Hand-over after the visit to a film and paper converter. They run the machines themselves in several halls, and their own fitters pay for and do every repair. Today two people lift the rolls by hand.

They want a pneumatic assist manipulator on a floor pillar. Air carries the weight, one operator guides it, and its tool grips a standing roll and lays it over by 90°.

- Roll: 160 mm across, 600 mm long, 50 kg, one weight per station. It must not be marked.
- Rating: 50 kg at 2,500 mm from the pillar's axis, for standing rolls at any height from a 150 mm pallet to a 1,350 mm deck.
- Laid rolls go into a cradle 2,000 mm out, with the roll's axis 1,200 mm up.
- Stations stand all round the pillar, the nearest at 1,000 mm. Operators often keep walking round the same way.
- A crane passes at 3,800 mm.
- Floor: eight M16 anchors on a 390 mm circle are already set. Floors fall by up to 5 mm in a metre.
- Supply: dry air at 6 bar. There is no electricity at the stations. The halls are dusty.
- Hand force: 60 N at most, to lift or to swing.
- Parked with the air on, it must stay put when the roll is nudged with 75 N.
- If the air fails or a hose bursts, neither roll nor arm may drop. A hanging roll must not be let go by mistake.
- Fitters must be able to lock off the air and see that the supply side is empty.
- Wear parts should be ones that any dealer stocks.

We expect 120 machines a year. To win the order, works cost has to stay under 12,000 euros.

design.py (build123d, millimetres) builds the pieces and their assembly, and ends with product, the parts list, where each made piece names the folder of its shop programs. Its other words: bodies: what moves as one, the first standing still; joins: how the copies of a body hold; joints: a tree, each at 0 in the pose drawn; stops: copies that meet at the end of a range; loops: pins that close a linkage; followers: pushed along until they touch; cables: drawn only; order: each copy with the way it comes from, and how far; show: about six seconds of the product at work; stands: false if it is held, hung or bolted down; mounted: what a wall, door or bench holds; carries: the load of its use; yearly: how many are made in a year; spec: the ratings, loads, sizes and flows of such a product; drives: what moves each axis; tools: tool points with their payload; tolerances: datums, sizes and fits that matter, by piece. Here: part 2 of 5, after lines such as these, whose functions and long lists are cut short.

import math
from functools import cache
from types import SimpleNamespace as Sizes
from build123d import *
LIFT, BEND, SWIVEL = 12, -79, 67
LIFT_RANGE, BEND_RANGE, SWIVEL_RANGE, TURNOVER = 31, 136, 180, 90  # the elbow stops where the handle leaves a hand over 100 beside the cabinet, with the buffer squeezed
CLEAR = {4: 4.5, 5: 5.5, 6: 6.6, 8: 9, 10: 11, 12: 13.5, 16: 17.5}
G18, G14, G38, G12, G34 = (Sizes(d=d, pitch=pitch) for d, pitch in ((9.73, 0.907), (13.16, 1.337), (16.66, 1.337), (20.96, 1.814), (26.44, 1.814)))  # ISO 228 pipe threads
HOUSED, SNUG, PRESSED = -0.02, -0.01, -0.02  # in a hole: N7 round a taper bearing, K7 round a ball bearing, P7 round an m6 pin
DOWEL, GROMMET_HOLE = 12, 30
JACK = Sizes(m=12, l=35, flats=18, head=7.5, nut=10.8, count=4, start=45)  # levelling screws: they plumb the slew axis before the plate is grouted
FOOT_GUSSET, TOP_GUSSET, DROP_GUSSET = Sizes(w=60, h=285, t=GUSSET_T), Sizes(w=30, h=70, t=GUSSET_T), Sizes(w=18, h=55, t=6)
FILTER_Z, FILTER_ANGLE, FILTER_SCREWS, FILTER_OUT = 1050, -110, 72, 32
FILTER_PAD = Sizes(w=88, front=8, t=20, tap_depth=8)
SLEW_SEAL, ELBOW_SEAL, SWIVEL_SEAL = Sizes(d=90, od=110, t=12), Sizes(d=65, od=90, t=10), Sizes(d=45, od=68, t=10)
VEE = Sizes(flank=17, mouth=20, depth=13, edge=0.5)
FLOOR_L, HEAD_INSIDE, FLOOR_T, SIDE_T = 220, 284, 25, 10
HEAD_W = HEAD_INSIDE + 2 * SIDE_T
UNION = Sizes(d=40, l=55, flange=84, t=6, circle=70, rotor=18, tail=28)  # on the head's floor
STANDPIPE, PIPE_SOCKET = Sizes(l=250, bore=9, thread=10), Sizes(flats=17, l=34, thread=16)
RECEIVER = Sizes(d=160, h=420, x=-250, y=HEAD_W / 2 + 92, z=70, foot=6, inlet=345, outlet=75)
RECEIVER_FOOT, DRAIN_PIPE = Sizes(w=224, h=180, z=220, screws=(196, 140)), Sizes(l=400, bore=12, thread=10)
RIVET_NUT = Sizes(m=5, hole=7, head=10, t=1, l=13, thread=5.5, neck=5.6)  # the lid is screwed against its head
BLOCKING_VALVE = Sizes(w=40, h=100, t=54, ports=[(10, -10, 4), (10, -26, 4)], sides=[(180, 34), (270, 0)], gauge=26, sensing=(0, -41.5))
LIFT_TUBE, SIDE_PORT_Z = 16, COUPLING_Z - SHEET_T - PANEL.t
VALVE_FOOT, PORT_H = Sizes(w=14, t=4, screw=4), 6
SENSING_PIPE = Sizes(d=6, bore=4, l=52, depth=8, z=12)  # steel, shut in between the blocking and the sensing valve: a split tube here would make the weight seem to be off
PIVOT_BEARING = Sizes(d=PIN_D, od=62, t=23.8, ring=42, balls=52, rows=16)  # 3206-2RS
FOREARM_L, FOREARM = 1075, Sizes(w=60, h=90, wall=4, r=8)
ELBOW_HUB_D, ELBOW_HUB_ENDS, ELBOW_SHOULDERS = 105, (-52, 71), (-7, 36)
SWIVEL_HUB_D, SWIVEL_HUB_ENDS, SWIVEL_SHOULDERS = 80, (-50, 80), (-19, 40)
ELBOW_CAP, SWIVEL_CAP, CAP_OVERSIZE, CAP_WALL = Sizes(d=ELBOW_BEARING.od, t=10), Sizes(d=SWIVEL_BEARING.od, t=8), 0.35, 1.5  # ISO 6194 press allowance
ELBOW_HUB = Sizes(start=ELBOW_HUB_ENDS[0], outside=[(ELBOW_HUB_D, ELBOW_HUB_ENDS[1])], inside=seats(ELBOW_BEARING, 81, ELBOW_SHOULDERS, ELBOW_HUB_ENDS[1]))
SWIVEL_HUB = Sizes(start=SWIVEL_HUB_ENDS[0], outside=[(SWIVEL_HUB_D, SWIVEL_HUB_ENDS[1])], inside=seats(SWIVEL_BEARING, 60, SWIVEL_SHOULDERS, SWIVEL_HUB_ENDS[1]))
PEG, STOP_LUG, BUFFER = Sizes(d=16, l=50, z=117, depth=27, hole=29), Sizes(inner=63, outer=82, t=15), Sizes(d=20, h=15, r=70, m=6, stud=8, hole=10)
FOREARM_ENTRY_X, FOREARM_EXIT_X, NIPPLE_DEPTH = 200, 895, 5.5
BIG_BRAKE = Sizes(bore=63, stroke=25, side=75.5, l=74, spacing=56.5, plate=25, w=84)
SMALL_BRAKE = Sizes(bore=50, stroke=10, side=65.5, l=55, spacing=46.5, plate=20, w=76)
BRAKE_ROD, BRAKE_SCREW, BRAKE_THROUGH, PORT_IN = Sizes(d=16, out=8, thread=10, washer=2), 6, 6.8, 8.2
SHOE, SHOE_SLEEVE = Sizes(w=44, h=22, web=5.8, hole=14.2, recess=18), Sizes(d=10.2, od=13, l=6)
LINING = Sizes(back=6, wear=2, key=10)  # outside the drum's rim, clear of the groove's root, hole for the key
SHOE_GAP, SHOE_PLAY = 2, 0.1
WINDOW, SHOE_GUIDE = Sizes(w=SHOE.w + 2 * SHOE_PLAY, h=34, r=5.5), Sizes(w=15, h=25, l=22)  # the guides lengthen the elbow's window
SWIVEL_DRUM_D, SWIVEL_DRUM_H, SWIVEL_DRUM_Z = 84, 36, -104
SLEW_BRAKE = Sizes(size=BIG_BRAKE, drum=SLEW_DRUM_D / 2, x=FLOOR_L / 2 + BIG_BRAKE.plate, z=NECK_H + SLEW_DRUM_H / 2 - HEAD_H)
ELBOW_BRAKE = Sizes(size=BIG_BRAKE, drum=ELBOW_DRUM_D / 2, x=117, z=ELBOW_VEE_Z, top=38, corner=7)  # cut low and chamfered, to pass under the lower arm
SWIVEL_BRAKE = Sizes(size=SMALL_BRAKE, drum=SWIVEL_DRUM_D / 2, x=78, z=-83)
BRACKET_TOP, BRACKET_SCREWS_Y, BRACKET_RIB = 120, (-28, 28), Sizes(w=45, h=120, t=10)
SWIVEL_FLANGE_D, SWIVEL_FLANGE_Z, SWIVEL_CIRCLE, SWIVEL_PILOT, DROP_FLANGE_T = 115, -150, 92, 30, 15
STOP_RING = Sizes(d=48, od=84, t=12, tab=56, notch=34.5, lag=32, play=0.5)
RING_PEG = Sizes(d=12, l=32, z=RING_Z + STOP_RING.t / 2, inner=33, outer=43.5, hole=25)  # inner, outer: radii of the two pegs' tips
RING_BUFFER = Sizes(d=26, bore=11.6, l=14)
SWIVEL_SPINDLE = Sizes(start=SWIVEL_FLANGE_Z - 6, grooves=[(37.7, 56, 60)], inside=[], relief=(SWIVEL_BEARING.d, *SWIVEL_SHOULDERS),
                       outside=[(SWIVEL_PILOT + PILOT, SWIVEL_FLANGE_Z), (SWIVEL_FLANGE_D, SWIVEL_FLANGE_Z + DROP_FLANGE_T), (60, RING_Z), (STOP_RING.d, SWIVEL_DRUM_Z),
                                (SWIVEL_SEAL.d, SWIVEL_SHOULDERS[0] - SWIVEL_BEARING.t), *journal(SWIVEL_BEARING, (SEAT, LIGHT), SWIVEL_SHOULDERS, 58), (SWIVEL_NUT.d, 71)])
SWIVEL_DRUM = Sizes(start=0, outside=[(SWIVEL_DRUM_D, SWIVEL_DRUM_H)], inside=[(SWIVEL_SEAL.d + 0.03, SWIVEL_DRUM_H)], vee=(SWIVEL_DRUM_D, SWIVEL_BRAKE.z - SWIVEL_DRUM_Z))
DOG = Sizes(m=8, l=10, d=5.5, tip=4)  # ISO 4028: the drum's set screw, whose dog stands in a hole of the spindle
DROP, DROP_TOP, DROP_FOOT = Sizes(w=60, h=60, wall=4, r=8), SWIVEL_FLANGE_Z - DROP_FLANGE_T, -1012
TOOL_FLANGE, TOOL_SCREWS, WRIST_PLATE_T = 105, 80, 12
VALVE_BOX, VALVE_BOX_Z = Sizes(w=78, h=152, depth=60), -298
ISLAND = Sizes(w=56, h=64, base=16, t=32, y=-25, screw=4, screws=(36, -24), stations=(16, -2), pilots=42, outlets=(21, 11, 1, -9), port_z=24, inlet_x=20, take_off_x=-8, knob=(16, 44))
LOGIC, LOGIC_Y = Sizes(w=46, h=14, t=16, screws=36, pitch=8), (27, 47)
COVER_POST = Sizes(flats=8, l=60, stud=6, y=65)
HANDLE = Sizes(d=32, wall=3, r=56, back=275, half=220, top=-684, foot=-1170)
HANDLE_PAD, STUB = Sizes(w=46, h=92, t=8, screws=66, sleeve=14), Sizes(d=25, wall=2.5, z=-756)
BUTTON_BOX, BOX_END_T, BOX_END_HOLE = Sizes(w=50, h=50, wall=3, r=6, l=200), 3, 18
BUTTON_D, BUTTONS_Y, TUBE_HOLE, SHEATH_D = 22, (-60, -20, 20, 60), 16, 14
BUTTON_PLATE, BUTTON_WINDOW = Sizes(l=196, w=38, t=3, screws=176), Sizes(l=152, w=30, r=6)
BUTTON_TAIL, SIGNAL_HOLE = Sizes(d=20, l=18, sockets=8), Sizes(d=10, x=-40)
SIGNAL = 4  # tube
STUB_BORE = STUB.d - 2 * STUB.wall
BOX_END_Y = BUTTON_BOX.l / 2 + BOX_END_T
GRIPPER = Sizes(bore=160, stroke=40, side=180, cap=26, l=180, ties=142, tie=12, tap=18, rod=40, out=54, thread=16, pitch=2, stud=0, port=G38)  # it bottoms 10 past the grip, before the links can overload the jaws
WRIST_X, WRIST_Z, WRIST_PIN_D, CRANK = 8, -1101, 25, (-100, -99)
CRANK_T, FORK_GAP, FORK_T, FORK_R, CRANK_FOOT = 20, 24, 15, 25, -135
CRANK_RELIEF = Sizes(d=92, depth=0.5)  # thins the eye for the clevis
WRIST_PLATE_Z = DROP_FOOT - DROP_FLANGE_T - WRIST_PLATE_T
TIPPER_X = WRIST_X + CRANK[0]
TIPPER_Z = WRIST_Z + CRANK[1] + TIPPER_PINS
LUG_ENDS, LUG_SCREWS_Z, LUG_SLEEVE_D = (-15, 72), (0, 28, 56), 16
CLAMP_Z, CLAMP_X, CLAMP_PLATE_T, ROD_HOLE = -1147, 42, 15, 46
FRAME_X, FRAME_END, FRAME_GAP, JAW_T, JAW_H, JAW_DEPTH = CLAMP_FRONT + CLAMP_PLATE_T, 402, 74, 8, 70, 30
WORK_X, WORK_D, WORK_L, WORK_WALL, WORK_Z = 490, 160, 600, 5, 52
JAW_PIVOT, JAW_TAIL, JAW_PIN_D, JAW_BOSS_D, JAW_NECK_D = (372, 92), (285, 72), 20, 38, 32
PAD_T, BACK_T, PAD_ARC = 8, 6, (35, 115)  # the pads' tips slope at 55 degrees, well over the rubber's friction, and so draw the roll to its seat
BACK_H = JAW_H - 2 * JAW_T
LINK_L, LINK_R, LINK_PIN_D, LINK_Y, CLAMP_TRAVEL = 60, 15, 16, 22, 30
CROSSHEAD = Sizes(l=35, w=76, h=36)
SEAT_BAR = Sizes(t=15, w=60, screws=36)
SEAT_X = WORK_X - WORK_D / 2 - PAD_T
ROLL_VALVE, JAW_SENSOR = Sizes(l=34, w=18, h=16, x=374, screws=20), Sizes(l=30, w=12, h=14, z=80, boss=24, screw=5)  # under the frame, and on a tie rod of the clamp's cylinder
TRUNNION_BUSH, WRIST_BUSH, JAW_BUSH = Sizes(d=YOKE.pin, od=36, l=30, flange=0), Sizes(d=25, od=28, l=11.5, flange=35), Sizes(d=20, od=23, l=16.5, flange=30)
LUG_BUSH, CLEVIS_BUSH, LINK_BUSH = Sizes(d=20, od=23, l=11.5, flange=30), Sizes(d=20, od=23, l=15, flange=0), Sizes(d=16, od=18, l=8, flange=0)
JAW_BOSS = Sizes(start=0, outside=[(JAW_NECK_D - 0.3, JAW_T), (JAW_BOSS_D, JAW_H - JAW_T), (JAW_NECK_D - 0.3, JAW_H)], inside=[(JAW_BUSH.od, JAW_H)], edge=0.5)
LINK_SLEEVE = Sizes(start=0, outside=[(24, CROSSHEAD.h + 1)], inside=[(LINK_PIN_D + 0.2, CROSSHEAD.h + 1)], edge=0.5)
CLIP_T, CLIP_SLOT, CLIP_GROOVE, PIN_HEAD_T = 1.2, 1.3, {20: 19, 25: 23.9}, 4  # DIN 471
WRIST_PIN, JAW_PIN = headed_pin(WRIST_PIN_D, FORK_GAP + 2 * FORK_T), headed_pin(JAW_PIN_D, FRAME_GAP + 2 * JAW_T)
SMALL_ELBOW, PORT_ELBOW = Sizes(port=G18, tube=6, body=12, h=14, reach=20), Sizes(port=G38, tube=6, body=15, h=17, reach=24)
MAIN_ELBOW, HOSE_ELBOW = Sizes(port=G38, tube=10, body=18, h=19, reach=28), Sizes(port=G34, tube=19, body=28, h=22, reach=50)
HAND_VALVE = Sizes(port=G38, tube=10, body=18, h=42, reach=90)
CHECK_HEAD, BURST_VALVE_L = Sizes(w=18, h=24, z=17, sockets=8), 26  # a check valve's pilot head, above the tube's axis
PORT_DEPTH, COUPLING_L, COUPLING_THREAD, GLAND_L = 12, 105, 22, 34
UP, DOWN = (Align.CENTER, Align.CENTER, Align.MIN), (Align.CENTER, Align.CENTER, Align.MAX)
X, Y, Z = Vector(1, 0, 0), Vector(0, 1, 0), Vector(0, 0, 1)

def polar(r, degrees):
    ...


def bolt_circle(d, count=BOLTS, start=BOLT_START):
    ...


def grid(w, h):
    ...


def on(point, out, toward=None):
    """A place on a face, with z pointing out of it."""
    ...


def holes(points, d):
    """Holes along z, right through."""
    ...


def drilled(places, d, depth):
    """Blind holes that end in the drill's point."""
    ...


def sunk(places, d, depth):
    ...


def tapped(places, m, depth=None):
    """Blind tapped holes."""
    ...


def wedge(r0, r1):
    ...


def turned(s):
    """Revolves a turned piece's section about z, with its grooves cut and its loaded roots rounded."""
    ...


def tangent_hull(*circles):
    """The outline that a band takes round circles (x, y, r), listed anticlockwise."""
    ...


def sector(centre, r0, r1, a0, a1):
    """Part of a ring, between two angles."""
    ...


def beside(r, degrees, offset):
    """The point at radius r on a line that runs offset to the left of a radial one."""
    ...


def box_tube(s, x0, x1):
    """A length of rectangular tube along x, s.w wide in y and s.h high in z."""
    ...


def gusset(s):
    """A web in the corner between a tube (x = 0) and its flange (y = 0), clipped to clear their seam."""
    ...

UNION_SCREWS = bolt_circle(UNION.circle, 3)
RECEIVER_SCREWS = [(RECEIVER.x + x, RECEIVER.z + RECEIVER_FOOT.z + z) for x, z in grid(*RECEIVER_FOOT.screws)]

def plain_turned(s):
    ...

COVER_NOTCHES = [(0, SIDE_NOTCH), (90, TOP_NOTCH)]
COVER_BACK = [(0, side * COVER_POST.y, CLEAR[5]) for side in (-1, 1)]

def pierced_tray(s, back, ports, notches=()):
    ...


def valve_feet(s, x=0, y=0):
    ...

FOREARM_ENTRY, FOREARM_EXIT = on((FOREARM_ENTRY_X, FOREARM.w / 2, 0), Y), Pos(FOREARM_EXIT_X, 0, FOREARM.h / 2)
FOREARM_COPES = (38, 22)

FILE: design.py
def make_forearm_tube():
    with BuildPart() as tube:
        box_tube(FOREARM, FOREARM_COPES[0], FOREARM_L - FOREARM_COPES[1])
        holes([(0, 0)], ELBOW_HUB_D)
        holes([(FOREARM_L, 0)], SWIVEL_HUB_D)
        sunk([FOREARM_ENTRY, FOREARM_EXIT], GROMMET_HOLE, 2 * FOREARM.wall)
    return tube.part


ELBOW_NIPPLE = Rot(0, 0, 120) * on((ELBOW_HUB_D / 2, 0, sum(ELBOW_SHOULDERS) / 2), X)


def make_elbow_hub():
    with BuildPart() as hub:
        turned(ELBOW_HUB)
        sunk([ELBOW_NIPPLE], 6, 16)
    return hub.part


def make_swivel_hub():
    return plain_turned(SWIVEL_HUB)


LUG_FLANK = PEG.d / 2 + BUFFER.h  # from the peg's axis at either end of its swing
BUFFER_SEATS = [Rot(0, 0, side * (180 - BEND_RANGE)) * on((BUFFER.r, -side * LUG_FLANK, STOP_LUG.t / 2), Y * side) for side in (1, -1)]


def make_stop_lug():
    """Its flanks carry the buffers square to the peg."""
    inner, outer = (tuple(Vector(r, -LUG_FLANK).rotate(Axis.Z, 180 - BEND_RANGE))[:2] for r in (STOP_LUG.inner, STOP_LUG.outer))
    half = [inner, outer, (ELBOW_BRAKE.x - BIG_BRAKE.plate, outer[1])]
    with BuildPart() as lug:
        with BuildSketch():
            Polygon(*[(x, -y) for x, y in half], *half[::-1], align=None)
        extrude(amount=STOP_LUG.t)
        tapped(BUFFER_SEATS, BUFFER.m, BUFFER.hole)
    return lug.part


# Brakes; a bracket's origin is on the cylinder's axis, y up, z toward the drum

def brake_bracket(s, low, high, points=(), d=0, corner=0):
    with BuildPart() as bracket:
        with BuildSketch() as outline:
            with Locations((0, low)):
                Rectangle(s.w, high - low, align=(Align.CENTER, Align.MIN))
            if corner:
                chamfer(outline.vertices().group_by(Axis.Y)[-1], corner)
            RectangleRounded(WINDOW.w, WINDOW.h, WINDOW.r, mode=Mode.SUBTRACT)
        extrude(amount=s.plate)
        holes(grid(s.spacing, s.spacing), BRAKE_SCREW)
        if points:
            holes(points, d)
    return bracket.part


BRACKET_SCREWS = [(y, FLOOR_T / 2 - SLEW_BRAKE.z) for y in BRACKET_SCREWS_Y]
BRACKET_PEG = (0, RING_PEG.z - SWIVEL_BRAKE.z)


def make_slew_bracket():
    return brake_bracket(BIG_BRAKE, -BIG_BRAKE.w / 2, BRACKET_TOP - SLEW_BRAKE.z, BRACKET_SCREWS, CLEAR[12])


def make_bracket_rib():
    with BuildPart() as rib:
        with BuildSketch():
            Polygon((0, 0), (BRACKET_RIB.w, 0), (BRACKET_RIB.w, 8), (6, BRACKET_RIB.h), (0, BRACKET_RIB.h), align=None)
        extrude(amount=BRACKET_RIB.t)
    return rib.part


def make_elbow_bracket():
    return brake_bracket(BIG_BRAKE, FOREARM.h / 2 - ELBOW_BRAKE.z, ELBOW_BRAKE.top, corner=ELBOW_BRAKE.corner)


def make_shoe_guide():
    with BuildPart() as guide:
        Box(SHOE_GUIDE.w, SHOE_GUIDE.h, SHOE_GUIDE.l, align=UP)
    return guide.part


def make_swivel_bracket():
    return brake_bracket(SMALL_BRAKE, BRACKET_PEG[1] - RING_BUFFER.d / 2, -FOREARM.h / 2 - SWIVEL_BRAKE.z, [BRACKET_PEG], RING_PEG.d + PRESSED)


def shoe_centre(brake):
    """From the shoe's back to the drum's axis, with the brake on."""
    return brake.x - BRAKE_ROD.out - BRAKE_ROD.washer - SHOE_GAP


def shoe_length(brake):
    return shoe_centre(brake) - brake.drum - LINING.back


def shoe(brake):
    with BuildPart() as block:
        Box(SHOE.w, SHOE.h, shoe_length(brake), align=UP)
        holes([(0, 0)], SHOE.hole)
        with Locations((0, 0, SHOE.web)):
            Cylinder(SHOE.recess / 2, 100, align=UP, mode=Mode.SUBTRACT)
    return block.part


def make_slew_shoe():
    return shoe(SLEW_BRAKE)


def make_elbow_shoe():
    return shoe(ELBOW_BRAKE)


def make_swivel_shoe():
    return shoe(SWIVEL_BRAKE)


# Swivel and drop tube

SWIVEL_SCREWS = bolt_circle(SWIVEL_CIRCLE, 4, 45)
DRUM_SET_SCREW = on((SWIVEL_DRUM_D / 2 - VEE.depth, 0, SWIVEL_DRUM.vee[1]), X)
DRUM_TURN = Rot(0, 0, 60)
DOG_HOLE = DRUM_TURN * on((SWIVEL_SEAL.d / 2, 0, SWIVEL_BRAKE.z), X)
RING_TURN = Rot(0, 0, -SWIVEL)  # half way through the range, the ring's tab points away from the elbow
RING_PEG_HOLE = RING_TURN * on((-STOP_RING.d / 2, 0, RING_PEG.z), -X)


def make_swivel_spindle():
    with BuildPart() as spindle:
        turned(SWIVEL_SPINDLE)
        holes(SWIVEL_SCREWS, CLEAR[8])
        drilled([RING_PEG_HOLE], RING_PEG.d + PRESSED, RING_PEG.hole)
        drilled([DOG_HOLE], DOG.d + 0.1, DOG.tip + 0.5)
    return spindle.part


def make_stop_ring():
    """The tab meets the buffer on the bracket's peg, and the notch opposite it the spindle's peg."""
    s, half = STOP_RING, RING_PEG.d / 2
    tab = [beside(r, s.lag, -RING_BUFFER.d / 2) for r in (s.od / 2 - 2, s.tab)]
    notch = [beside(r, 180 - s.lag, -half) for r in (s.d / 2 - 2, s.od / 2)]
    with BuildPart() as ring:
        with BuildSketch(mode=Mode.PRIVATE) as way:
            Polygon(*notch, (-s.od, 0), *[(x, -y) for x, y in notch[::-1]], align=None)
            Circle(s.notch, mode=Mode.INTERSECT)
        with BuildSketch() as outline:
            Circle(s.od / 2)
            Polygon(*[(x, -y) for x, y in tab], *tab[::-1], align=None)
            fillet([v for v in outline.vertices() if v.X > 0], 1)
            Circle(s.d / 2 + s.play, mode=Mode.SUBTRACT)
            add(way.sketch, mode=Mode.SUBTRACT)
        extrude(amount=s.t)
    return ring.part


def make_swivel_drum():
    with BuildPart() as drum:
        turned(SWIVEL_DRUM)
        sunk([DRUM_SET_SCREW], DOG.m, 16)
    return drum.part


def make_swivel_flange():
    with BuildPart() as flange:
        Cylinder(SWIVEL_FLANGE_D / 2, DROP_FLANGE_T, align=UP)
        holes([(0, 0)], SWIVEL_PILOT)
        holes(SWIVEL_SCREWS, 8)
    return flange.part


HANDLE_BOLTS = [on((0, -DROP.w / 2, HANDLE.top + z), -Y) for z in (-HANDLE_PAD.screws / 2, HANDLE_PAD.screws / 2)]
LUG_BOLTS = [on((DROP.w / 2, 0, TIPPER_Z + z), X) for z in LUG_SCREWS_Z]
ISLAND_FRAME = on((-DROP.w / 2, 0, VALVE_BOX_Z), -X, -Y)
ISLAND_SCREWS = [(side * ISLAND.screws[0] / 2, ISLAND.screws[1]) for side in (-1, 1)]
LOGIC_SCREWS = [(side * LOGIC.screws / 2, 0) for side in (-1, 1)]
ISLAND_TAPS = [ISLAND_FRAME * Pos(x, y + at) for screws, at in ((ISLAND_SCREWS, ISLAND.y), *((LOGIC_SCREWS, y) for y in LOGIC_Y)) for x, y in screws]
POST_TAPS = [ISLAND_FRAME * Pos(x, y) for x, y, _ in COVER_BACK]


def make_drop_tube():
    with BuildPart() as tube:
        with BuildSketch(Plane.XY.offset(DROP_FOOT)):
            RectangleRounded(DROP.w, DROP.h, DROP.r)
            RectangleRounded(DROP.w - 2 * DROP.wall, DROP.h - 2 * DROP.wall, DROP.r - DROP.wall, mode=Mode.SUBTRACT)
        extrude(amount=DROP_TOP - DROP_FOOT)
        sunk(HANDLE_BOLTS, CLEAR[8], DROP.w)
        sunk(HANDLE_BOLTS, HANDLE_PAD.sleeve, 2 * DROP.wall)
        sunk(LUG_BOLTS, CLEAR[10], DROP.w)
        sunk(LUG_BOLTS, LUG_SLEEVE_D, 2 * DROP.wall)
        sunk(ISLAND_TAPS, ISLAND.screw, 2 * DROP.wall)
        sunk(POST_TAPS, 5, 2 * DROP.wall)
    return tube.part


def tool_flange(t, notch_x, hole):
    """Square, with a notch that lets the crank swing up."""
    with BuildPart() as flange:
        with BuildSketch():
            RectangleRounded(TOOL_FLANGE, TOOL_FLANGE, 8)
            with Locations((notch_x, 0)):
                Rectangle(TOOL_FLANGE, FORK_GAP, align=(Align.MAX, Align.CENTER), mode=Mode.SUBTRACT)
        extrude(amount=t)
        holes(grid(TOOL_SCREWS, TOOL_SCREWS), hole)
    return flange.part


def make_tool_flange():
    return tool_flange(DROP_FLANGE_T, -DROP.w / 2 - 6, CLEAR[10])


def make_drop_gusset():
    return gusset(DROP_GUSSET)


def make_valve_cover():
    return pierced_tray(VALVE_BOX, COVER_BACK, [], COVER_NOTCHES)


LUG_FACE = -DROP.w / 2 - TIPPER_X
LUG_TAPS = [on((LUG_FACE, z, CRANK_T / 2), X) for z in LUG_SCREWS_Z]


def make_cylinder_lug():
    with BuildPart() as lug:
        extrude(tangent_hull((0, 0, 20), (LUG_FACE, LUG_ENDS[0], 0), (LUG_FACE, LUG_ENDS[1], 0), (LUG_FACE - 32, LUG_ENDS[1] - 8, 8)), amount=CRANK_T)
        holes([(0, 0)], LUG_BUSH.od)
        tapped(LUG_TAPS, 10)
    return lug.part


# Handle

def bow_corners(side):
    y = side * HANDLE.half
    return [(0, side * (DROP.w / 2 + HANDLE_PAD.t), HANDLE.top), (0, y, HANDLE.top), (-HANDLE.back, y, HANDLE.top), (-HANDLE.back, y, HANDLE.foot), (-HANDLE.back, side * BOX_END_Y, HANDLE.foot)]


BOW_HOLE = on((-HANDLE.back, HANDLE.half - HANDLE.d / 2, STUB.z), -Y)


def handle_bow(side):
    with BuildPart() as bow:
        with BuildLine() as path:
            FilletPolyline(*bow_corners(side), radius=HANDLE.r)
        with BuildSketch(Plane(origin=bow_corners(side)[0], z_dir=Y)):
            Circle(HANDLE.d / 2)
            Circle(HANDLE.d / 2 - HANDLE.wall, mode=Mode.SUBTRACT)
        sweep(path=path.line)
        if side > 0:
            sunk([BOW_HOLE], STUB_BORE, HANDLE.d / 2)  # flush with the stub's bore: the lower buttons' tubes lie still inside
    return bow.part


def make_left_bow():
    return handle_bow(1)


def make_right_bow():
    return handle_bow(-1)


PAD_BOLTS = [(0, y) for y in (-HANDLE_PAD.screws / 2, HANDLE_PAD.screws / 2)]


def make_handle_pad():
    with BuildPart() as pad:
        with BuildSketch():
            RectangleRounded(HANDLE_PAD.w, HANDLE_PAD.h, 6)
        extrude(amount=HANDLE_PAD.t)
        holes(PAD_BOLTS, CLEAR[8])
    return pad.part


STUB_REACH = HANDLE.half - BOX_END_Y
STUB_L = STUB_REACH - HANDLE.d / 2 + 5


def make_handle_stub():
    with BuildPart() as stub:
        with BuildSketch(Plane.YZ):
            Circle(STUB.d / 2)
            Circle(STUB.d / 2 - STUB.wall, mode=Mode.SUBTRACT)
        extrude(amount=STUB_L)
        holes([(STUB_REACH, 0)], HANDLE.d)
    return stub.part


BUTTON_HOLES = [(x, 0) for x in BUTTONS_Y]
PLATE_SCREWS = [(side * BUTTON_PLATE.screws / 2, 0) for side in (-1, 1)]
PLATE_TAPS = [Pos(x, y, BUTTON_BOX.h / 2) for x, y in PLATE_SCREWS]
BOX_INLET, SIGNAL_INLET = (on((x, 0, -BUTTON_BOX.h / 2), -Z) for x in (0, SIGNAL_HOLE.x))


def make_button_box():
    with BuildPart() as box:
        box_tube(BUTTON_BOX, -BUTTON_BOX.l / 2, BUTTON_BOX.l / 2)
        with BuildSketch():
            RectangleRounded(BUTTON_WINDOW.l, BUTTON_WINDOW.w, BUTTON_WINDOW.r)
        extrude(amount=BUTTON_BOX.h, mode=Mode.SUBTRACT)
        sunk(PLATE_TAPS, 5, 2 * BUTTON_BOX.wall)
        sunk([BOX_INLET], TUBE_HOLE, 2 * BUTTON_BOX.wall)
        sunk([SIGNAL_INLET], SIGNAL_HOLE.d, 2 * BUTTON_BOX.wall)
    return box.part


def make_button_plate():
    with BuildPart() as plate:
        with BuildSketch():
            RectangleRounded(BUTTON_PLATE.l, BUTTON_PLATE.w, 4)
        extrude(amount=BUTTON_PLATE.t)
        holes(BUTTON_HOLES, BUTTON_D)  # M22 x 1
        holes(PLATE_SCREWS, CLEAR[5])
    return plate.part


def make_box_end():
    with BuildPart() as end:
        with BuildSketch():
            RectangleRounded(BUTTON_BOX.w, BUTTON_BOX.h, BUTTON_BOX.r)
        extrude(amount=BOX_END_T)
        holes([(0, 0)], BOX_END_HOLE)
    return end.part


# Wrist

def make_wrist_plate():
    return tool_flange(WRIST_PLATE_T, -25, 10)


def make_fork_lug():
    top = WRIST_PLATE_Z - WRIST_Z
    with BuildPart() as lug:
        extrude(tangent_hull((0, 0, FORK_R), (26 - WRIST_X, top, 0), (-26 - WRIST_X, top, 0)), amount=FORK_T)
        holes([(0, 0)], WRIST_PIN_D)
    return lug.part


def make_crank_plate():
    front = CLAMP_X - WRIST_X
    with BuildPart() as crank:
        with BuildSketch() as outline:
            add(tangent_hull((0, 0, 12), (*CRANK, 12), (-60, CRANK_FOOT + 12, 12), (front, CRANK_FOOT, 0), (front, 0, 0)))
            add(tangent_hull((0, 0, 26), (front, -26, 0), (front, 26, 0)))
            with Locations(CRANK):
                Circle(22)
            add(tangent_hull((-12, -52, 10), (-54, -94, 10), (-12, -94, 10)), mode=Mode.SUBTRACT)
        extrude(amount=CRANK_T)
        holes([(0, 0)], WRIST_BUSH.od)
        holes([CRANK], CLEVIS_BUSH.od)
        sunk([on((*CRANK, 0), -Z), Pos(*CRANK, CRANK_T)], CRANK_RELIEF.d, CRANK_RELIEF.depth)
    return crank.part


def make_wrist_pin():
    return plain_turned(WRIST_PIN)


# Clamp

def clamp_plate(bore):
    with BuildPart() as plate:
        with BuildSketch():
            RectangleRounded(GRIPPER.side, GRIPPER.side, 8)
        extrude(amount=CLAMP_PLATE_T)
        holes(grid(GRIPPER.ties, GRIPPER.ties), CLEAR[12])
        if bore:
            holes([(0, 0)], bore)
    return plate.part


def make_rear_plate():
    return clamp_plate(0)


def make_front_plate():
    return clamp_plate(ROD_HOLE)


JAW_PIVOTS = [(JAW_PIVOT[0], side * JAW_PIVOT[1]) for side in (1, -1)]
SEAT_SCREWS = [(SEAT_X - SEAT_BAR.t / 2, side * SEAT_BAR.screws / 2) for side in (-1, 1)]
ROLL_VALVE_SCREWS = [(ROLL_VALVE.x + side * ROLL_VALVE.screws / 2, 0) for side in (-1, 1)]


def make_frame_plate():
    half = GRIPPER.side / 2 - 4
    with BuildPart() as plate:
        extrude(tangent_hull((FRAME_X, half, 0), (FRAME_X, -half, 0), (*JAW_PIVOTS[1], 26), (FRAME_END - 8, -SEAT_BAR.w / 2, 8), (FRAME_END - 8, SEAT_BAR.w / 2, 8), (*JAW_PIVOTS[0], 26)), amount=JAW_T)
        holes(JAW_PIVOTS, JAW_PIN_D)
        holes(SEAT_SCREWS, CLEAR[6])
        holes(ROLL_VALVE_SCREWS, 4)
    return plate.part


BACK_R = WORK_D / 2 + PAD_T


def make_jaw_plate():
    """Its edge stays behind the pad."""
    heel = Vector(WORK_X, 0) + Vector(polar(BACK_R, PAD_ARC[1]))
    with BuildPart() as plate:
        with BuildSketch():
            add(tangent_hull((*JAW_TAIL, 17), (*JAW_PIVOT, 26)))
            add(tangent_hull((*JAW_PIVOT, 26), (heel.X, heel.Y, 0), (WORK_X, BACK_R + JAW_DEPTH, 0)))
            add(sector((WORK_X, 0), BACK_R, BACK_R + JAW_DEPTH, *PAD_ARC))
        extrude(amount=JAW_T)
        holes([JAW_PIVOT], JAW_NECK_D)
        holes([JAW_TAIL], LINK_PIN_D + PRESSED)
    return plate.part


def make_jaw_boss():
    return plain_turned(JAW_BOSS)


def curved_strip(r, t):
    """Rolled about z, starting on the x axis."""
    with BuildPart() as strip:
        extrude(sector((0, 0), r, r + t, 0, PAD_ARC[1] - PAD_ARC[0]), amount=BACK_H / 2, both=True)
    return strip.part


def make_jaw_back():
    return curved_strip(BACK_R, BACK_T)


def make_jaw_pad():
    """Cut flat from 8 mm sheet, 117 x 54, and bent to the jaw's back as it is glued in."""
    return curved_strip(WORK_D / 2, PAD_T)


def make_jaw_pin():
    return plain_turned(JAW_PIN)


CROSSHEAD_PINS = [(0, side * LINK_Y) for side in (1, -1)]
CROSSHEAD_BOLT = on((CROSSHEAD.l / 2, 0, 0), X)


def make_crosshead():
    with BuildPart() as block:
        Box(CROSSHEAD.l, CROSSHEAD.w, CROSSHEAD.h)
        holes(CROSSHEAD_PINS, LINK_PIN_D + PRESSED)
        sunk([CROSSHEAD_BOLT], CLEAR[16], CROSSHEAD.l)
    return block.part


LINK_EYES = [(0, 0), (LINK_L, 0)]


def make_link():
    with BuildPart() as link:
        with BuildSketch(), Locations((LINK_L / 2, 0)):
            SlotCenterToCenter(LINK_L, 2 * LINK_R)
        extrude(amount=JAW_T)
        holes(LINK_EYES, LINK_BUSH.od)
    return link.part


def make_link_sleeve():
    return plain_turned(LINK_SLEEVE)


SEAT_TAPS = [on((0, y, side * FRAME_GAP / 2), Z * side) for side in (-1, 1) for _, y in SEAT_SCREWS]


def make_seat_bar():
    with BuildPart() as bar:
        Box(SEAT_BAR.t, SEAT_BAR.w, FRAME_GAP)
        tapped(SEAT_TAPS, 6)
    return bar.part


def make_seat_pad():
    with BuildPart() as pad:
        with BuildSketch():
            RectangleRounded(SEAT_BAR.w - 4, SEAT_BAR.w - 4, 4)
        extrude(amount=PAD_T)
    return pad.part


# Standard parts

@cache
def cap_screw(m, length):
    head, key = {4: (7, 3), 5: (8.5, 4), 6: (10, 5), 8: (13, 6), 10: (16, 8), 12: (18, 10), 16: (24, 14)}[m]
    with BuildPart() as screw:
        Cylinder(head / 2, m, align=UP)
        chamfer(screw.edges().sort_by(Axis.Z)[-1], 0.1 * m)
        Cylinder(m / 2, length, align=DOWN)
        chamfer(screw.edges().sort_by(Axis.Z)[0], min(0.12 * m, 0.6))
        with BuildSketch(Plane.XY.offset(m)):
            RegularPolygon(key / 2, 6, major_radius=False)
        extrude(amount=-0.55 * m, mode=Mode.SUBTRACT)
    return screw.part


@cache
def button_screw(length):
    with BuildPart() as screw:
        with BuildSketch(Plane.XZ):
            Polygon((0, -length), (1.9, -length), (2.5, 0.6 - length), (2.5, 0), (4.75, 0), (4.75, 0.4), (4.3, 1.1), (1.9, 2.75), (0, 2.75), align=None)
        revolve(axis=Axis.Z)
        with BuildSketch(Plane.XY.offset(2.75)):
            RegularPolygon(1.5, 6, major_radius=False)
        extrude(amount=-1.6, mode=Mode.SUBTRACT)
    return screw.part


def dog_screw():
    with BuildPart() as screw:
        Cylinder(DOG.m / 2, DOG.l - DOG.tip, align=DOWN)
        Cylinder(DOG.d / 2, DOG.l, align=DOWN)
        with BuildSketch():
            RegularPolygon(DOG.m / 4, 6, major_radius=False)
        extrude(amount=-DOG.m / 2, mode=Mode.SUBTRACT)
    return screw.part


def set_screw(m, length):
    with BuildPart() as screw:
        Cylinder(m / 2, length, align=DOWN)
        chamfer(screw.edges().sort_by(Axis.Z)[0], 0.12 * m)
        with BuildSketch():
            RegularPolygon(m / 4, 6, major_radius=False)
        extrude(amount=-0.4 * m, mode=Mode.SUBTRACT)
    return screw.part


def jack_screw():
    with BuildPart() as screw:
        Cylinder(JACK.m / 2, JACK.l, align=DOWN)
        chamfer(screw.edges().sort_by(Axis.Z)[0], 0.6)
        hexagon(JACK.flats, JACK.head)
    return screw.part


def stop_buffer():
    with BuildPart() as block:
        Cylinder(BUFFER.d / 2, BUFFER.h, align=UP)
        Cylinder(BUFFER.m / 2, BUFFER.stud, align=DOWN)
    return block.part


def cover_post():
    with BuildPart() as post:
        hexagon(COVER_POST.flats, COVER_POST.l)
        Cylinder(2.5, COVER_POST.stud, align=DOWN)
        sunk([Pos(0, 0, COVER_POST.l)], 5, 11)
    return post.part


@cache
def dowel(d, length):
    with BuildPart() as pin:
        Cylinder(d / 2, length, align=UP)
        chamfer(pin.edges().filter_by(GeomType.CIRCLE), 0.1 * d)
    return pin.part


def hexagon(flats, t, z=0):
    with BuildSketch(Plane.XY.offset(z)) as outline:
        RegularPolygon(flats / 2, 6, major_radius=False)
    extrude(outline.sketch, amount=t)


@cache
def nut(d, flats, t, collar=0):
    with BuildPart() as body:
        hexagon(flats, t)
        if collar:
            Cylinder(flats / 2 - 0.4, t + collar, align=UP)
        holes([(0, 0)], d)
    return body.part


@cache
def sleeve(d, od, t):
    with BuildPart() as ring:
        Cylinder(od / 2, t, align=UP)
        holes([(0, 0)], d)
    return ring.part


def rivet_nut():
    s = RIVET_NUT
    with BuildPart() as body:
        Cylinder(s.head / 2, s.t, align=UP)
        Cylinder(s.hole / 2, s.l - s.t, align=DOWN)
        chamfer(body.edges().sort_by(Axis.Z)[0], 0.4)
        holes([(0, 0)], s.m)
        sunk([Pos(0, 0, s.t)], s.neck, s.l - s.thread)
    return body.part


@cache
def circlip(d):
    r = CLIP_GROOVE[d] / 2
    with BuildPart() as ring:
        with BuildSketch():
            with Locations((0, 0.5)):
                Circle(r + 2.2)
            with Locations((0, -r)):
                Rectangle(11.6, 8)
            Circle(r + 4, mode=Mode.INTERSECT)
            Circle(r, mode=Mode.SUBTRACT)
            Rectangle(3.6, 2 * r, align=(Align.CENTER, Align.MAX), mode=Mode.SUBTRACT)
            with Locations((-3.8, -r - 1.3), (3.8, -r - 1.3)):
                Circle(1, mode=Mode.SUBTRACT)
        extrude(amount=CLIP_T)
    return ring.part


def bush(s):
    """Its flange, if it has one, seats on z = 0, and its body goes down."""
    wall = (s.od - s.d) / 2 if s.flange else 0
    with BuildPart() as liner:
        Cylinder(s.od / 2, s.l - wall, align=DOWN)
        chamfer(liner.edges().sort_by(Axis.Z)[0], 0.3)
        if s.flange:
            Cylinder(s.flange / 2, wall, align=UP)
        holes([(0, 0)], s.d)
    return liner.part


def wrapped_bush(s):
    """It stands on z = 0, with its joint at -y."""
    with BuildPart() as liner:
        Cylinder(s.od / 2, s.l, align=UP)
        chamfer(liner.edges().filter_by(GeomType.CIRCLE), 1, math.tan(math.radians(20)), reference=liner.faces().filter_by(GeomType.CYLINDER)[0])
        holes([(0, 0)], s.d)
        chamfer(liner.edges().filter_by(GeomType.CIRCLE).filter_by(lambda e: abs(2 * e.radius - s.d) < 0.01), 0.1 * (s.od - s.d))
        with Locations((0, -s.od / 2, 0)):
            Box(0.1 + 0.008 * s.od, s.od, 3 * s.l, mode=Mode.SUBTRACT)
    return liner.part


def rolling(s):
    """A taper bearing's pitch radius, its rollers' half angle and lean, and the height at which its cones meet."""
    pitch, angle = (s.d + s.od) / 4, math.radians(s.angle)
    k = 0.235 * (s.od - s.d) / 2 / pitch
    half = math.atan2(k * math.sin(angle), 1 + k * math.cos(angle))
    return pitch, half, angle - half, s.t - 0.53 * s.b - pitch / math.tan(angle - half)


def taper_cup(s):
    """The outer ring, its back on z = 0."""
    apex, slope = rolling(s)[3], math.tan(math.radians(s.angle))
    with BuildPart() as ring:
        Cylinder(s.od / 2, s.c, align=UP)
        fillet(ring.edges().sort_by(Axis.Z)[0], s.r)
        Cone(0.04 - apex * slope, 0.04 + (s.c - apex) * slope, s.c, align=UP, mode=Mode.SUBTRACT)
    return ring.part

def taper_cone(s):
    """The inner ring with its rollers, its back on z = s.t."""
    pitch, half, lean, apex = rolling(s)
    reach, long, roller = pitch / math.sin(lean), 0.66 * s.b, 0.235 * (s.od - s.d)
    low, high = s.t - 0.89 * s.b, s.t - 0.17 * s.b
    r_low, r_high = ((z - apex) * math.tan(lean - half) + 0.3 for z in (low, high))
    with BuildPart() as ring:
        with BuildSketch(Plane.XZ):
            Polygon((s.d / 2, s.t - s.b), (r_low + 0.12 * roller, s.t - s.b), (r_low + 0.12 * roller, low), (r_low, low), (r_high, high), (r_high + 0.35 * roller, high),
                    (r_high + 0.35 * roller, s.t), (s.d / 2 + s.r, s.t), (s.d / 2, s.t - s.r), align=None)
        revolve(axis=Axis.Z)
        with Locations(*[Rot(0, 0, 360 * (k + 0.5) / s.rollers) * Pos(0, 0, apex) * Rot(0, math.degrees(lean), 0) * Pos(0, 0, reach) for k in range(s.rollers)]):
            Cone((reach - long / 2) * math.tan(half), (reach + long / 2) * math.tan(half), long)
    return ring.part


def ball_ring(outer):
    s, play = PIVOT_BEARING, 0.06
    with BuildPart() as ring:
        Cylinder((s.od if outer else s.ring) / 2, s.t, align=UP)
        with Locations((0, 0, s.t / 2)):
            Cylinder((s.balls + play * outer) / 2, s.rows + play * outer, mode=Mode.SUBTRACT if outer else Mode.ADD)
        holes([(0, 0)], s.ring + 0.1 if outer else s.d)
        chamfer([e for e in ring.edges().filter_by(GeomType.CIRCLE) if round(2 * e.radius) in (s.d, s.od)], 0.8)
    return ring.part


def lock_nut(s):
    with BuildPart() as ring:
        Cylinder(s.od / 2, s.t, align=UP)
        chamfer(ring.edges().sort_by(Axis.Z)[0], 0.3 * s.t)
        with PolarLocations(s.od / 2, 4):
            Box(6, 7, s.t, align=UP, mode=Mode.SUBTRACT)
        holes([(0, 0)], s.d)
    return ring.part


def lip_seal(s):
    """Its air side on z = 0, open toward +z."""
    r, h = s.d / 2, (s.od - s.d) / 2
    case = [(0.93, 0), (1, 0.1), (1, 0.9), (0.93, 1), (0.76, 1), (0.72, 0.95), (0.72, 0.28)]
    lip = [(0.3, 0.28), (0.25, 0.42), (0.36, 0.8), (0.3, 0.95), (0.23, 0.95), (0, 0.72), (0.2, 0.28), (0.22, 0)]
    with BuildPart() as seal:
        with BuildSketch(Plane.XZ):
            Polygon(*[(r + a * h, b * s.t) for a, b in case], *[(r + a * s.t, b * s.t) for a, b in lip], align=None)
        revolve(axis=Axis.Z)
    return seal.part


def end_cap(s):
    with BuildPart() as cap:
        Cylinder((s.d + CAP_OVERSIZE) / 2, s.t, align=UP)
        sunk([Pos(0, 0, s.t)], s.d + CAP_OVERSIZE - 2 * CAP_WALL, s.t - CAP_WALL)
    return cap.part


def lining(brake):
    """A wedge that follows the groove, in its shoe's frame."""
    centre, section = shoe_centre(brake), wedge(LINING.wear - VEE.depth, 2 * brake.drum)
    with BuildPart() as block:
        with BuildSketch(Plane(origin=(0, 0, centre - brake.drum), x_dir=-Z, z_dir=X)):
            Polygon(*section, align=None)
        revolve(axis=Axis((0, 0, centre), Y))
        with Locations((0, 0, shoe_length(brake))):
            Box(SHOE.w, SHOE.h, brake.drum, align=UP, mode=Mode.INTERSECT)
        holes([(0, 0)], LINING.key)
    return block.part


def grease_nipple():
    """DIN 71412 A, M6."""
    with BuildPart() as nipple:
        Cylinder(3, NIPPLE_DEPTH, align=DOWN)
        chamfer(nipple.edges().group_by(Axis.Z)[0], 0.6)
        with BuildSketch():
            RegularPolygon(3.5, 6, major_radius=False, rotation=30)
        extrude(amount=3)
        with BuildSketch(Plane.XZ), Locations((0, 3)):
            Polygon((0, 0), (3, 0), (2.45, 1.4), (2.45, 2.8), (3.25, 3.8), (3.25, 4.9), (1.6, 7.5), (0, 7.5), align=None)
        revolve(axis=Axis.Z)
        with Locations((0, 0, 10.5)):
            Cylinder(1, 1, mode=Mode.SUBTRACT)
            with Locations((0, 0, -0.9)):
                Sphere(0.9)
        sunk([Pos(0, 0, 3)], 2.5, NIPPLE_DEPTH + 3)
    return nipple.part


def grommet(hole, wall):
    """A flanged rubber bush."""
    with BuildPart() as ring:
        Cylinder(hole / 2 + 4, 3, align=UP)
        fillet(ring.edges().sort_by(Axis.Z)[-1], 1.5)
        Cylinder(hole / 2, wall + 1, align=DOWN)
        holes([(0, 0)], hole - 6)
    return ring.part


def dummy_roll():
    with BuildPart() as roll:
        Cylinder(WORK_D / 2, WORK_L)
        chamfer(roll.edges().filter_by(GeomType.CIRCLE), 2)
        Cylinder(WORK_D / 2 - WORK_WALL, WORK_L - 2 * WORK_WALL, mode=Mode.SUBTRACT)
        sunk([Pos(0, 0, WORK_L / 2)], 6, WORK_WALL)  # vent
    return roll.part


# Air parts

def elbow_body(s):
    """Seated on z = 0, with the tube going in from +x."""
    hexagon(s.port.d + 3, 6)
    Cylinder(s.port.d / 2, 0.7 * PORT_DEPTH if s.port is not G18 else 6, align=DOWN)
    Cylinder(s.body / 2 - 0.5, s.h, align=UP)
    with Locations(on((-s.body / 2, 0, s.h), X)):
        Cylinder(s.body / 2, s.reach + s.body / 2, align=UP)
    sunk([Pos(0, 0, s.h)], 0.7 * s.tube, 80)
    sunk([on((s.reach, 0, s.h), X)], s.tube + 0.2, s.reach + s.tube / 3)


def elbow(s):
    with BuildPart() as fitting:
        elbow_body(s)
    return fitting.part


def check_sockets(s):
    """The pilot that opens it, and the take-off that pilots its partner."""
    return [on((CHECK_HEAD.w / 2, side * CHECK_HEAD.sockets / 2, s.h + CHECK_HEAD.z), X) for side in (1, -1)]


def check_elbow(s):
    """A throttle and a piloted check valve in one fitting, with its bleed button on top."""
    with BuildPart() as fitting:
        elbow_body(s)
        with Locations((0, 0, s.h + s.body / 2 - 1)):
            Box(CHECK_HEAD.w, CHECK_HEAD.w, CHECK_HEAD.h - s.body / 2, align=UP)
            Cylinder(4, CHECK_HEAD.h - s.body / 2 + 4, align=UP)
        sunk(check_sockets(s), SIGNAL + 0.2, 8)
    return fitting.part


def burst_valve():
    with BuildPart() as body:
        hexagon(32, BURST_VALVE_L)
        Cylinder(G34.d / 2, 9, align=DOWN)
        sunk([Pos(0, 0, BURST_VALVE_L)], G34.d, PORT_DEPTH)
        holes([(0, 0)], 13)
    return body.part


def branch_tee():
    with BuildPart() as fitting:
        elbow_body(SMALL_ELBOW)
        mirror(about=Plane.YZ)
        sunk([on((SMALL_ELBOW.reach, 0, SMALL_ELBOW.h), X)], SMALL_ELBOW.tube + 0.2, 2 * SMALL_ELBOW.reach)
    return fitting.part


def hand_valve():
    """Shut, it vents the machine's side, and its lever takes a padlock."""
    s = HAND_VALVE
    with BuildPart() as valve:
        with Locations((0.6 * s.reach, 0, s.h - 12)):
            Cylinder(16, 32, align=UP)
            Box(40, 8, 48, align=UP)
        elbow_body(s)
        sunk([on((0.6 * s.reach, 4, s.h + 28), Y)], 7, 8)  # for the padlock
    return valve.part


def hose_plug():
    with BuildPart() as plug:
        with Locations(on((0, 0, 11), X, Z)):
            Cylinder(11, 30, align=UP)
            Cylinder(6, 52, align=UP)
            Cylinder(3.5, 120, mode=Mode.SUBTRACT)
    return plug.part


def wall_fitting(thread, flats, d, length, bore):
    """Its hexagon seats on z = 0, its thread goes through the wall."""
    with BuildPart() as fitting:
        Cylinder(d / 2, length, align=UP)
        chamfer(fitting.edges().sort_by(Axis.Z)[-1], 1.5)
        hexagon(flats, 8)
        Cylinder(thread / 2, 10, align=DOWN)
        holes([(0, 0)], bore)
    return fitting.part


def hose_coupling():
    """A bulkhead fitting: a push-in socket inside the cabinet, the hose's ferrule outside."""
    with BuildPart() as fitting:
        add(wall_fitting(G34.d, 32, 28, COUPLING_L, 13))
        hexagon(30, 22, 26)
        Cylinder(G34.d / 2, COUPLING_THREAD, align=DOWN)
        holes([(0, 0)], 13)
        sunk([on((0, 0, -COUPLING_THREAD), -Z)], LIFT_TUBE + 0.2, 20)
        sunk([Pos(0, 0, COUPLING_L)], HOSE_ELBOW.tube + 0.2, 30)
    return fitting.part


def filter_body():
    """Filter-regulator: its lugs on x = 0, ports to both sides, gauge to the front."""
    with BuildPart() as body:
        with BuildSketch(Plane.XY.offset(-28)), Locations((FILTER_OUT, 0)):
            RectangleRounded(2 * FILTER_OUT - 8, 54, 8)
        extrude(amount=56)
        Box(4, FILTER_PAD.w, 24, align=(Align.MIN, Align.CENTER, Align.CENTER))
        sunk([on((4, y, 0), X) for y in (-FILTER_SCREWS / 2, FILTER_SCREWS / 2)], CLEAR[6], 4)
        sunk(FILTER_PORTS, G38.d, PORT_DEPTH)
        sunk(FILTER_PORTS[:1], 10, 54)
        sunk([GAUGE_PORT], G18.d, 10)
        sunk(FILTER_NECKS, FILTER_NECK.d, FILTER_NECK.l + 2)
    return body.part


FILTER_PORTS = [on((FILTER_OUT, -27, 0), -Y, (0.6, 0, -0.8)), on((FILTER_OUT, 27, 0), Y, (0.5, 0, -0.85))]
FILTER_NECK, FILTER_NECKS = Sizes(d=36, pitch=1.5, l=10), [on((FILTER_OUT, 0, 28 * side), Z * side) for side in (1, -1)]
GAUGE_PORT = on((2 * FILTER_OUT - 4, 0, 0), X, Y)


def filter_knob():
    with BuildPart() as knob:
        Cylinder(FILTER_NECK.d / 2, FILTER_NECK.l, align=DOWN)
        Cone(27, 22, 40, align=UP)
        with Locations((0, 0, 40)):
            Cylinder(20, 52, align=UP)
            with Locations((0, 0, 12)), PolarLocations(20.5, 12):
                Box(4, 3, 40, align=UP, mode=Mode.SUBTRACT)
    return knob.part


def filter_bowl():
    with BuildPart() as bowl:
        Cylinder(22, 88, align=UP)
        fillet(bowl.edges().sort_by(Axis.Z)[-1], 14)
        Cylinder(5, 104, align=UP)  # drain
        Cylinder(FILTER_NECK.d / 2, FILTER_NECK.l, align=DOWN)
        Cylinder(15, 144, mode=Mode.SUBTRACT)
    return bowl.part


def gauge_case():
    with BuildPart() as case:
        Box(14, 14, 8, align=UP)
        Cylinder(G18.d / 2, 8, align=DOWN)
        with Locations((0, 0, 8)):
            Cylinder(24, 24, align=UP)
        sunk([Pos(0, 0, 32)], 43, 4)
    return case.part


def gauge_dial():
    with BuildPart() as dial:
        Cylinder(21.5, 1, align=UP)
        with PolarLocations(18, 11, -45, 270, endpoint=True):
            Box(4, 0.8, 3, mode=Mode.SUBTRACT)
        with Locations(Pos(0, 0, 1) * Rot(0, 0, 63) * Pos(6, 0, 0)):
            Box(20, 1.5, 1, align=UP)
    return dial.part


def union_housing():
    with BuildPart() as housing:
        Cylinder(UNION.flange / 2, UNION.t, align=UP)
        Cylinder(UNION.d / 2, UNION.l, align=UP)
        holes(UNION_SCREWS, CLEAR[6])
        holes([(0, 0)], 10.2)
        sunk([Pos(0, 0, UNION.l)], G38.d, PORT_DEPTH)
        sunk([on((0, 0, 0), -Z)], UNION.rotor + 0.06, 30.05)
    return housing.part


ROTOR_PORT = on((0, 0, -UNION.tail), -Z, X)


def union_rotor():
    with BuildPart() as rotor:
        with Locations((0, 0, -UNION.tail)):
            Cylinder(UNION.rotor / 2, UNION.tail + 30, align=UP)
        holes([(0, 0)], STANDPIPE.bore)
        sunk([ROTOR_PORT], G14.d, PORT_DEPTH)
    return rotor.part


def pipe_socket():
    """Its thread opens upward on z = 0."""
    with BuildPart() as body:
        hexagon(PIPE_SOCKET.flats, PIPE_SOCKET.l, -PIPE_SOCKET.l)
        holes([(0, 0)], 8)
        sunk([Pos()], G14.d, PIPE_SOCKET.thread + 1)
        sunk([on((0, 0, -PIPE_SOCKET.l), -Z)], MAIN_ELBOW.tube + 0.2, 14)
    return body.part


# Inlet, outlet, safety valve, drain
RECEIVER_PORTS = [on((RECEIVER.d / 2 + 4, 0, RECEIVER.inlet), X, -Z), on((RECEIVER.d / 2 + 4, 0, RECEIVER.outlet), X, -Y), Pos(0, 0, RECEIVER.h + 6), on((0, 0, -6), -Z, Y)]


def receiver():
    """A welded bottle with a foot plate, and a check valve in its inlet."""
    back = HEAD_W / 2 - RECEIVER.y
    with BuildPart() as tank:
        Cylinder(RECEIVER.d / 2, RECEIVER.h, align=UP)
        fillet(tank.edges().filter_by(GeomType.CIRCLE), 55)
        with Locations((0, back, RECEIVER_FOOT.z)):
            Box(RECEIVER_FOOT.w, RECEIVER.foot, RECEIVER_FOOT.h, align=(Align.CENTER, Align.MIN, Align.CENTER))
        with Locations(*[(0, back, RECEIVER_FOOT.z + side * RECEIVER_FOOT.screws[1] / 2) for side in (-1, 1)]):
            Box(48, 20, 30, align=(Align.CENTER, Align.MIN, Align.CENTER))
        with Locations(*RECEIVER_PORTS):
            Cylinder(15, 14, align=DOWN)
        with BuildPart(mode=Mode.SUBTRACT) as room:
            with Locations((0, 0, 3)):
                Cylinder(RECEIVER.d / 2 - 3, RECEIVER.h - 6, align=UP)
            fillet(room.edges().filter_by(GeomType.CIRCLE), 52)
        sunk(RECEIVER_PORTS, G38.d, 16)
        sunk([on((x - RECEIVER.x, back + RECEIVER.foot, z - RECEIVER.z), Y) for x, z in RECEIVER_SCREWS], CLEAR[10], RECEIVER.foot)
    return tank.part


def safety_valve():
    with BuildPart() as body:
        hexagon(20, 14)
        Cylinder(G38.d / 2, 9, align=DOWN)
        Cylinder(8, 40, align=UP)
        Cylinder(4, 46, align=UP)
        sunk([on((0, 0, -9), -Z)], 8, 16)
        sunk([on((0, 8, 22), Y)], 5, 16)
    return body.part


COCK_PORT, COCK_GAUGE = on((0, 0, 0), -Z), on((13, 0, 22), X, Y)


def drain_cock():
    """A ball valve with a gauge port above the ball, and a lever that takes a padlock."""
    with BuildPart() as cock:
        Box(26, 26, 64, align=UP)
        with Locations((0, 17, 48)):
            Box(10, 8, 10)
            with Locations((-20, 5, 0)):
                Box(60, 3, 14)
        sunk([COCK_PORT], G38.d, PORT_DEPTH)
        sunk([COCK_PORT], 10, 42)
        sunk([COCK_GAUGE], G18.d, 9)
        sunk([Pos(0, 0, 64)], 10, 10)
    return cock.part


def breather():
    with BuildPart() as plug:
        hexagon(30, 7)
        Cylinder(G34.d / 2, 9, align=DOWN)
        sunk([on((0, 0, -9), -Z)], 19, 13)
        with PolarLocations(6.5, 8):
            Cylinder(2, 20, mode=Mode.SUBTRACT)
    return plug.part


def side_ports(s):
    return [Rot(0, 0, turn) * on(((s.h if turn % 180 else s.w) / 2, along, SIDE_PORT_Z), X) for turn, along in getattr(s, "sides", [])]


def sensing_port(s):
    turn, along = s.sensing
    return Rot(0, 0, turn) * on((s.w / 2, along, SENSING_PIPE.z), X)


LIFT_GAUGE, LIFT_RELIEF = Pos(0, BLOCKING_VALVE.gauge, BLOCKING_VALVE.t), on((0, BLOCKING_VALVE.h / 2, SIDE_PORT_Z), Y)  # both on the blocking valve's outlet side


def valve(s):
    with BuildPart() as block:
        with BuildSketch():
            RectangleRounded(s.w, s.h, 3)
        extrude(amount=s.t)
        Box(s.w + 2 * VALVE_FOOT.w, 14, VALVE_FOOT.t, align=UP)
        holes(valve_feet(s), CLEAR[VALVE_FOOT.screw])
        for at in side_ports(s):
            sunk([at], LIFT_TUBE + 0.2, 10)
        if hasattr(s, "sensing"):
            sunk([sensing_port(s)], SENSING_PIPE.d, SENSING_PIPE.depth)
        if hasattr(s, "gauge"):
            sunk([LIFT_GAUGE], G18.d, 10)
            sunk([LIFT_RELIEF], G38.d, PORT_DEPTH)
        if hasattr(s, "bonnet"):
            y, d, h = s.bonnet
            with Locations((0, y, s.t)):
                Cone(d / 2, d / 2 - 6, 0.55 * h, align=UP)
                Cylinder(max(d / 2 - 10, 5), h, align=UP)
        for x, y, tube in s.ports:
            with Locations((x, y, s.t)):
                Cylinder(tube / 2 + 3, PORT_H, align=UP)
            sunk([Pos(x, y, s.t + PORT_H)], tube + 0.2, 16)
    return block.part


ISLAND_INLET, ISLAND_TAKE_OFF = (on((x, ISLAND.h / 2, ISLAND.port_z), Y) for x in (ISLAND.inlet_x, ISLAND.take_off_x))
ISLAND_OUTLETS = [on((-ISLAND.w / 2, y, ISLAND.base / 2), -X) for y in ISLAND.outlets]  # open, shut, tip up, tip down
ISLAND_PILOTS = [Pos(side * ISLAND.pilots / 2, y, ISLAND.t) for y in ISLAND.stations for side in (-1, 1)]  # in the same order


def valve_island():
    with BuildPart() as island:
        Box(ISLAND.w, ISLAND.h, ISLAND.base, align=UP)
        with Locations((0, ISLAND.h / 2, 0)):
            Box(ISLAND.w, 7, ISLAND.t - 2, align=(Align.CENTER, Align.MAX, Align.MIN))
        with Locations(*[(0, y) for y in ISLAND.stations]):
            Box(ISLAND.w - 2, 16, ISLAND.t, align=UP)
        with Locations((0, ISLAND.screws[1] + 2)):
            Box(22, 20, ISLAND.t - 6, align=UP)
            Cylinder(ISLAND.knob[0] / 2, ISLAND.knob[1], align=UP)  # the clamp regulator's knob
        holes(ISLAND_SCREWS, CLEAR[ISLAND.screw])
        sunk([ISLAND_INLET], 8.2, 6)
        sunk([ISLAND_TAKE_OFF, *ISLAND_PILOTS], SIGNAL + 0.2, 6)
        sunk(ISLAND_OUTLETS, 6.2, 8)
    return island.part


def logic_ports(count):
    return [Pos((k - (count - 1) / 2) * LOGIC.pitch * 3 / count, 0, LOGIC.t) for k in range(count)]


def logic_element(count):
    with BuildPart() as block:
        Box(LOGIC.w, LOGIC.h, LOGIC.t, align=UP)
        holes(LOGIC_SCREWS, CLEAR[ISLAND.screw])
        sunk(logic_ports(count), SIGNAL + 0.2, 10)
    return block.part


BUTTON_SOCKETS = [on((x, y, -BUTTON_TAIL.l), -Z) for x, y in grid(BUTTON_TAIL.sockets, BUTTON_TAIL.sockets)]


def button_body(*sockets):
    """Collar, thread and valve of a 22 mm panel control."""
    Cylinder(16, 6, align=UP)
    Cylinder(BUTTON_D / 2, 6, align=DOWN)
    Cylinder(BUTTON_TAIL.d / 2, BUTTON_TAIL.l, align=DOWN)
    sunk([BUTTON_SOCKETS[k] for k in sockets], SIGNAL + 0.2, 10)


def push_button(*sockets):
    """Its cap lies under the rim of a guard."""
    with BuildPart() as button:
        Cylinder(14, 17, align=UP)
        fillet(button.edges().sort_by(Axis.Z)[-1], 2)
        sunk([Pos(0, 0, 17)], 22, 2)
        button_body(*sockets)
    return button.part


def load_selector():
    with BuildPart() as selector:
        Cylinder(13, 9, align=UP)
        Box(8, 25, 18, align=UP)
        button_body(0, 1, 2, 3)
    return selector.part


def stop_button():
    with BuildPart() as button:
        with Locations((0, 0, 12)):
            Cylinder(15, 10, align=UP)
        fillet(button.edges().sort_by(Axis.Z)[-1], 6)
        Cylinder(9, 12, align=UP)
        button_body(0, 2, 3)
    return button.part


ROLL_VALVE_PORTS = [on((ROLL_VALVE.x - ROLL_VALVE.l / 2, y, ROLL_VALVE.h / 2), -X) for y in (-5, 5)]


def roll_valve():
    """It seats on z = 0; the roll has pressed its plunger in."""
    with BuildPart() as body:
        with Locations((ROLL_VALVE.x, 0, 0)):
            Box(ROLL_VALVE.l, ROLL_VALVE.w, ROLL_VALVE.h, align=UP)
            with Locations(on((0, 0, ROLL_VALVE.h / 2), X)):
                Cylinder(4, WORK_X - WORK_D / 2 - ROLL_VALVE.x, align=UP)
        holes(ROLL_VALVE_SCREWS, CLEAR[4])
        sunk(ROLL_VALVE_PORTS, SIGNAL + 0.2, 5)
    return body.part


SENSOR_X = GRIPPER.bore / 2 + 5 - GRIPPER.ties / math.sqrt(2)  # the barrel's face from the tie rod
SENSOR_PORTS = [on((SENSOR_X + JAW_SENSOR.w / 2, JAW_SENSOR.h, side * JAW_SENSOR.l / 2), Z * side) for side in (1, -1)]
SENSOR_SCREW = on((0.6 * GRIPPER.tie + JAW_SENSOR.screw, 0, 0), X)


def jaw_sensor():
    """Its bracket lies round a tie rod along z, with a saddle on the barrel toward -x."""
    with BuildPart() as sensor:
        Cylinder(JAW_SENSOR.boss / 2, JAW_SENSOR.w)
        Box(-2 * SENSOR_X, JAW_SENSOR.boss, JAW_SENSOR.w, align=(Align.MAX, Align.CENTER, Align.CENTER))
        with Locations((SENSOR_X, JAW_SENSOR.h, 0)):
            Box(JAW_SENSOR.w, JAW_SENSOR.h, JAW_SENSOR.l, align=(Align.MIN, Align.CENTER, Align.CENTER))
        holes([(0, 0)], 1.2 * GRIPPER.tie)
        holes([(-GRIPPER.ties / math.sqrt(2), 0)], GRIPPER.bore + 10)
        sunk([SENSOR_SCREW], 4, JAW_SENSOR.boss / 2)
        sunk(SENSOR_PORTS, SIGNAL + 0.2, 8)
    return sensor.part


# Cylinders: the rear face on z = 0, the rod toward +z, the ports toward -x

def ports(s):
    return [on((-s.side / 2, 0, z), -X, Z) for z in (s.cap / 2, s.l - s.cap / 2)]
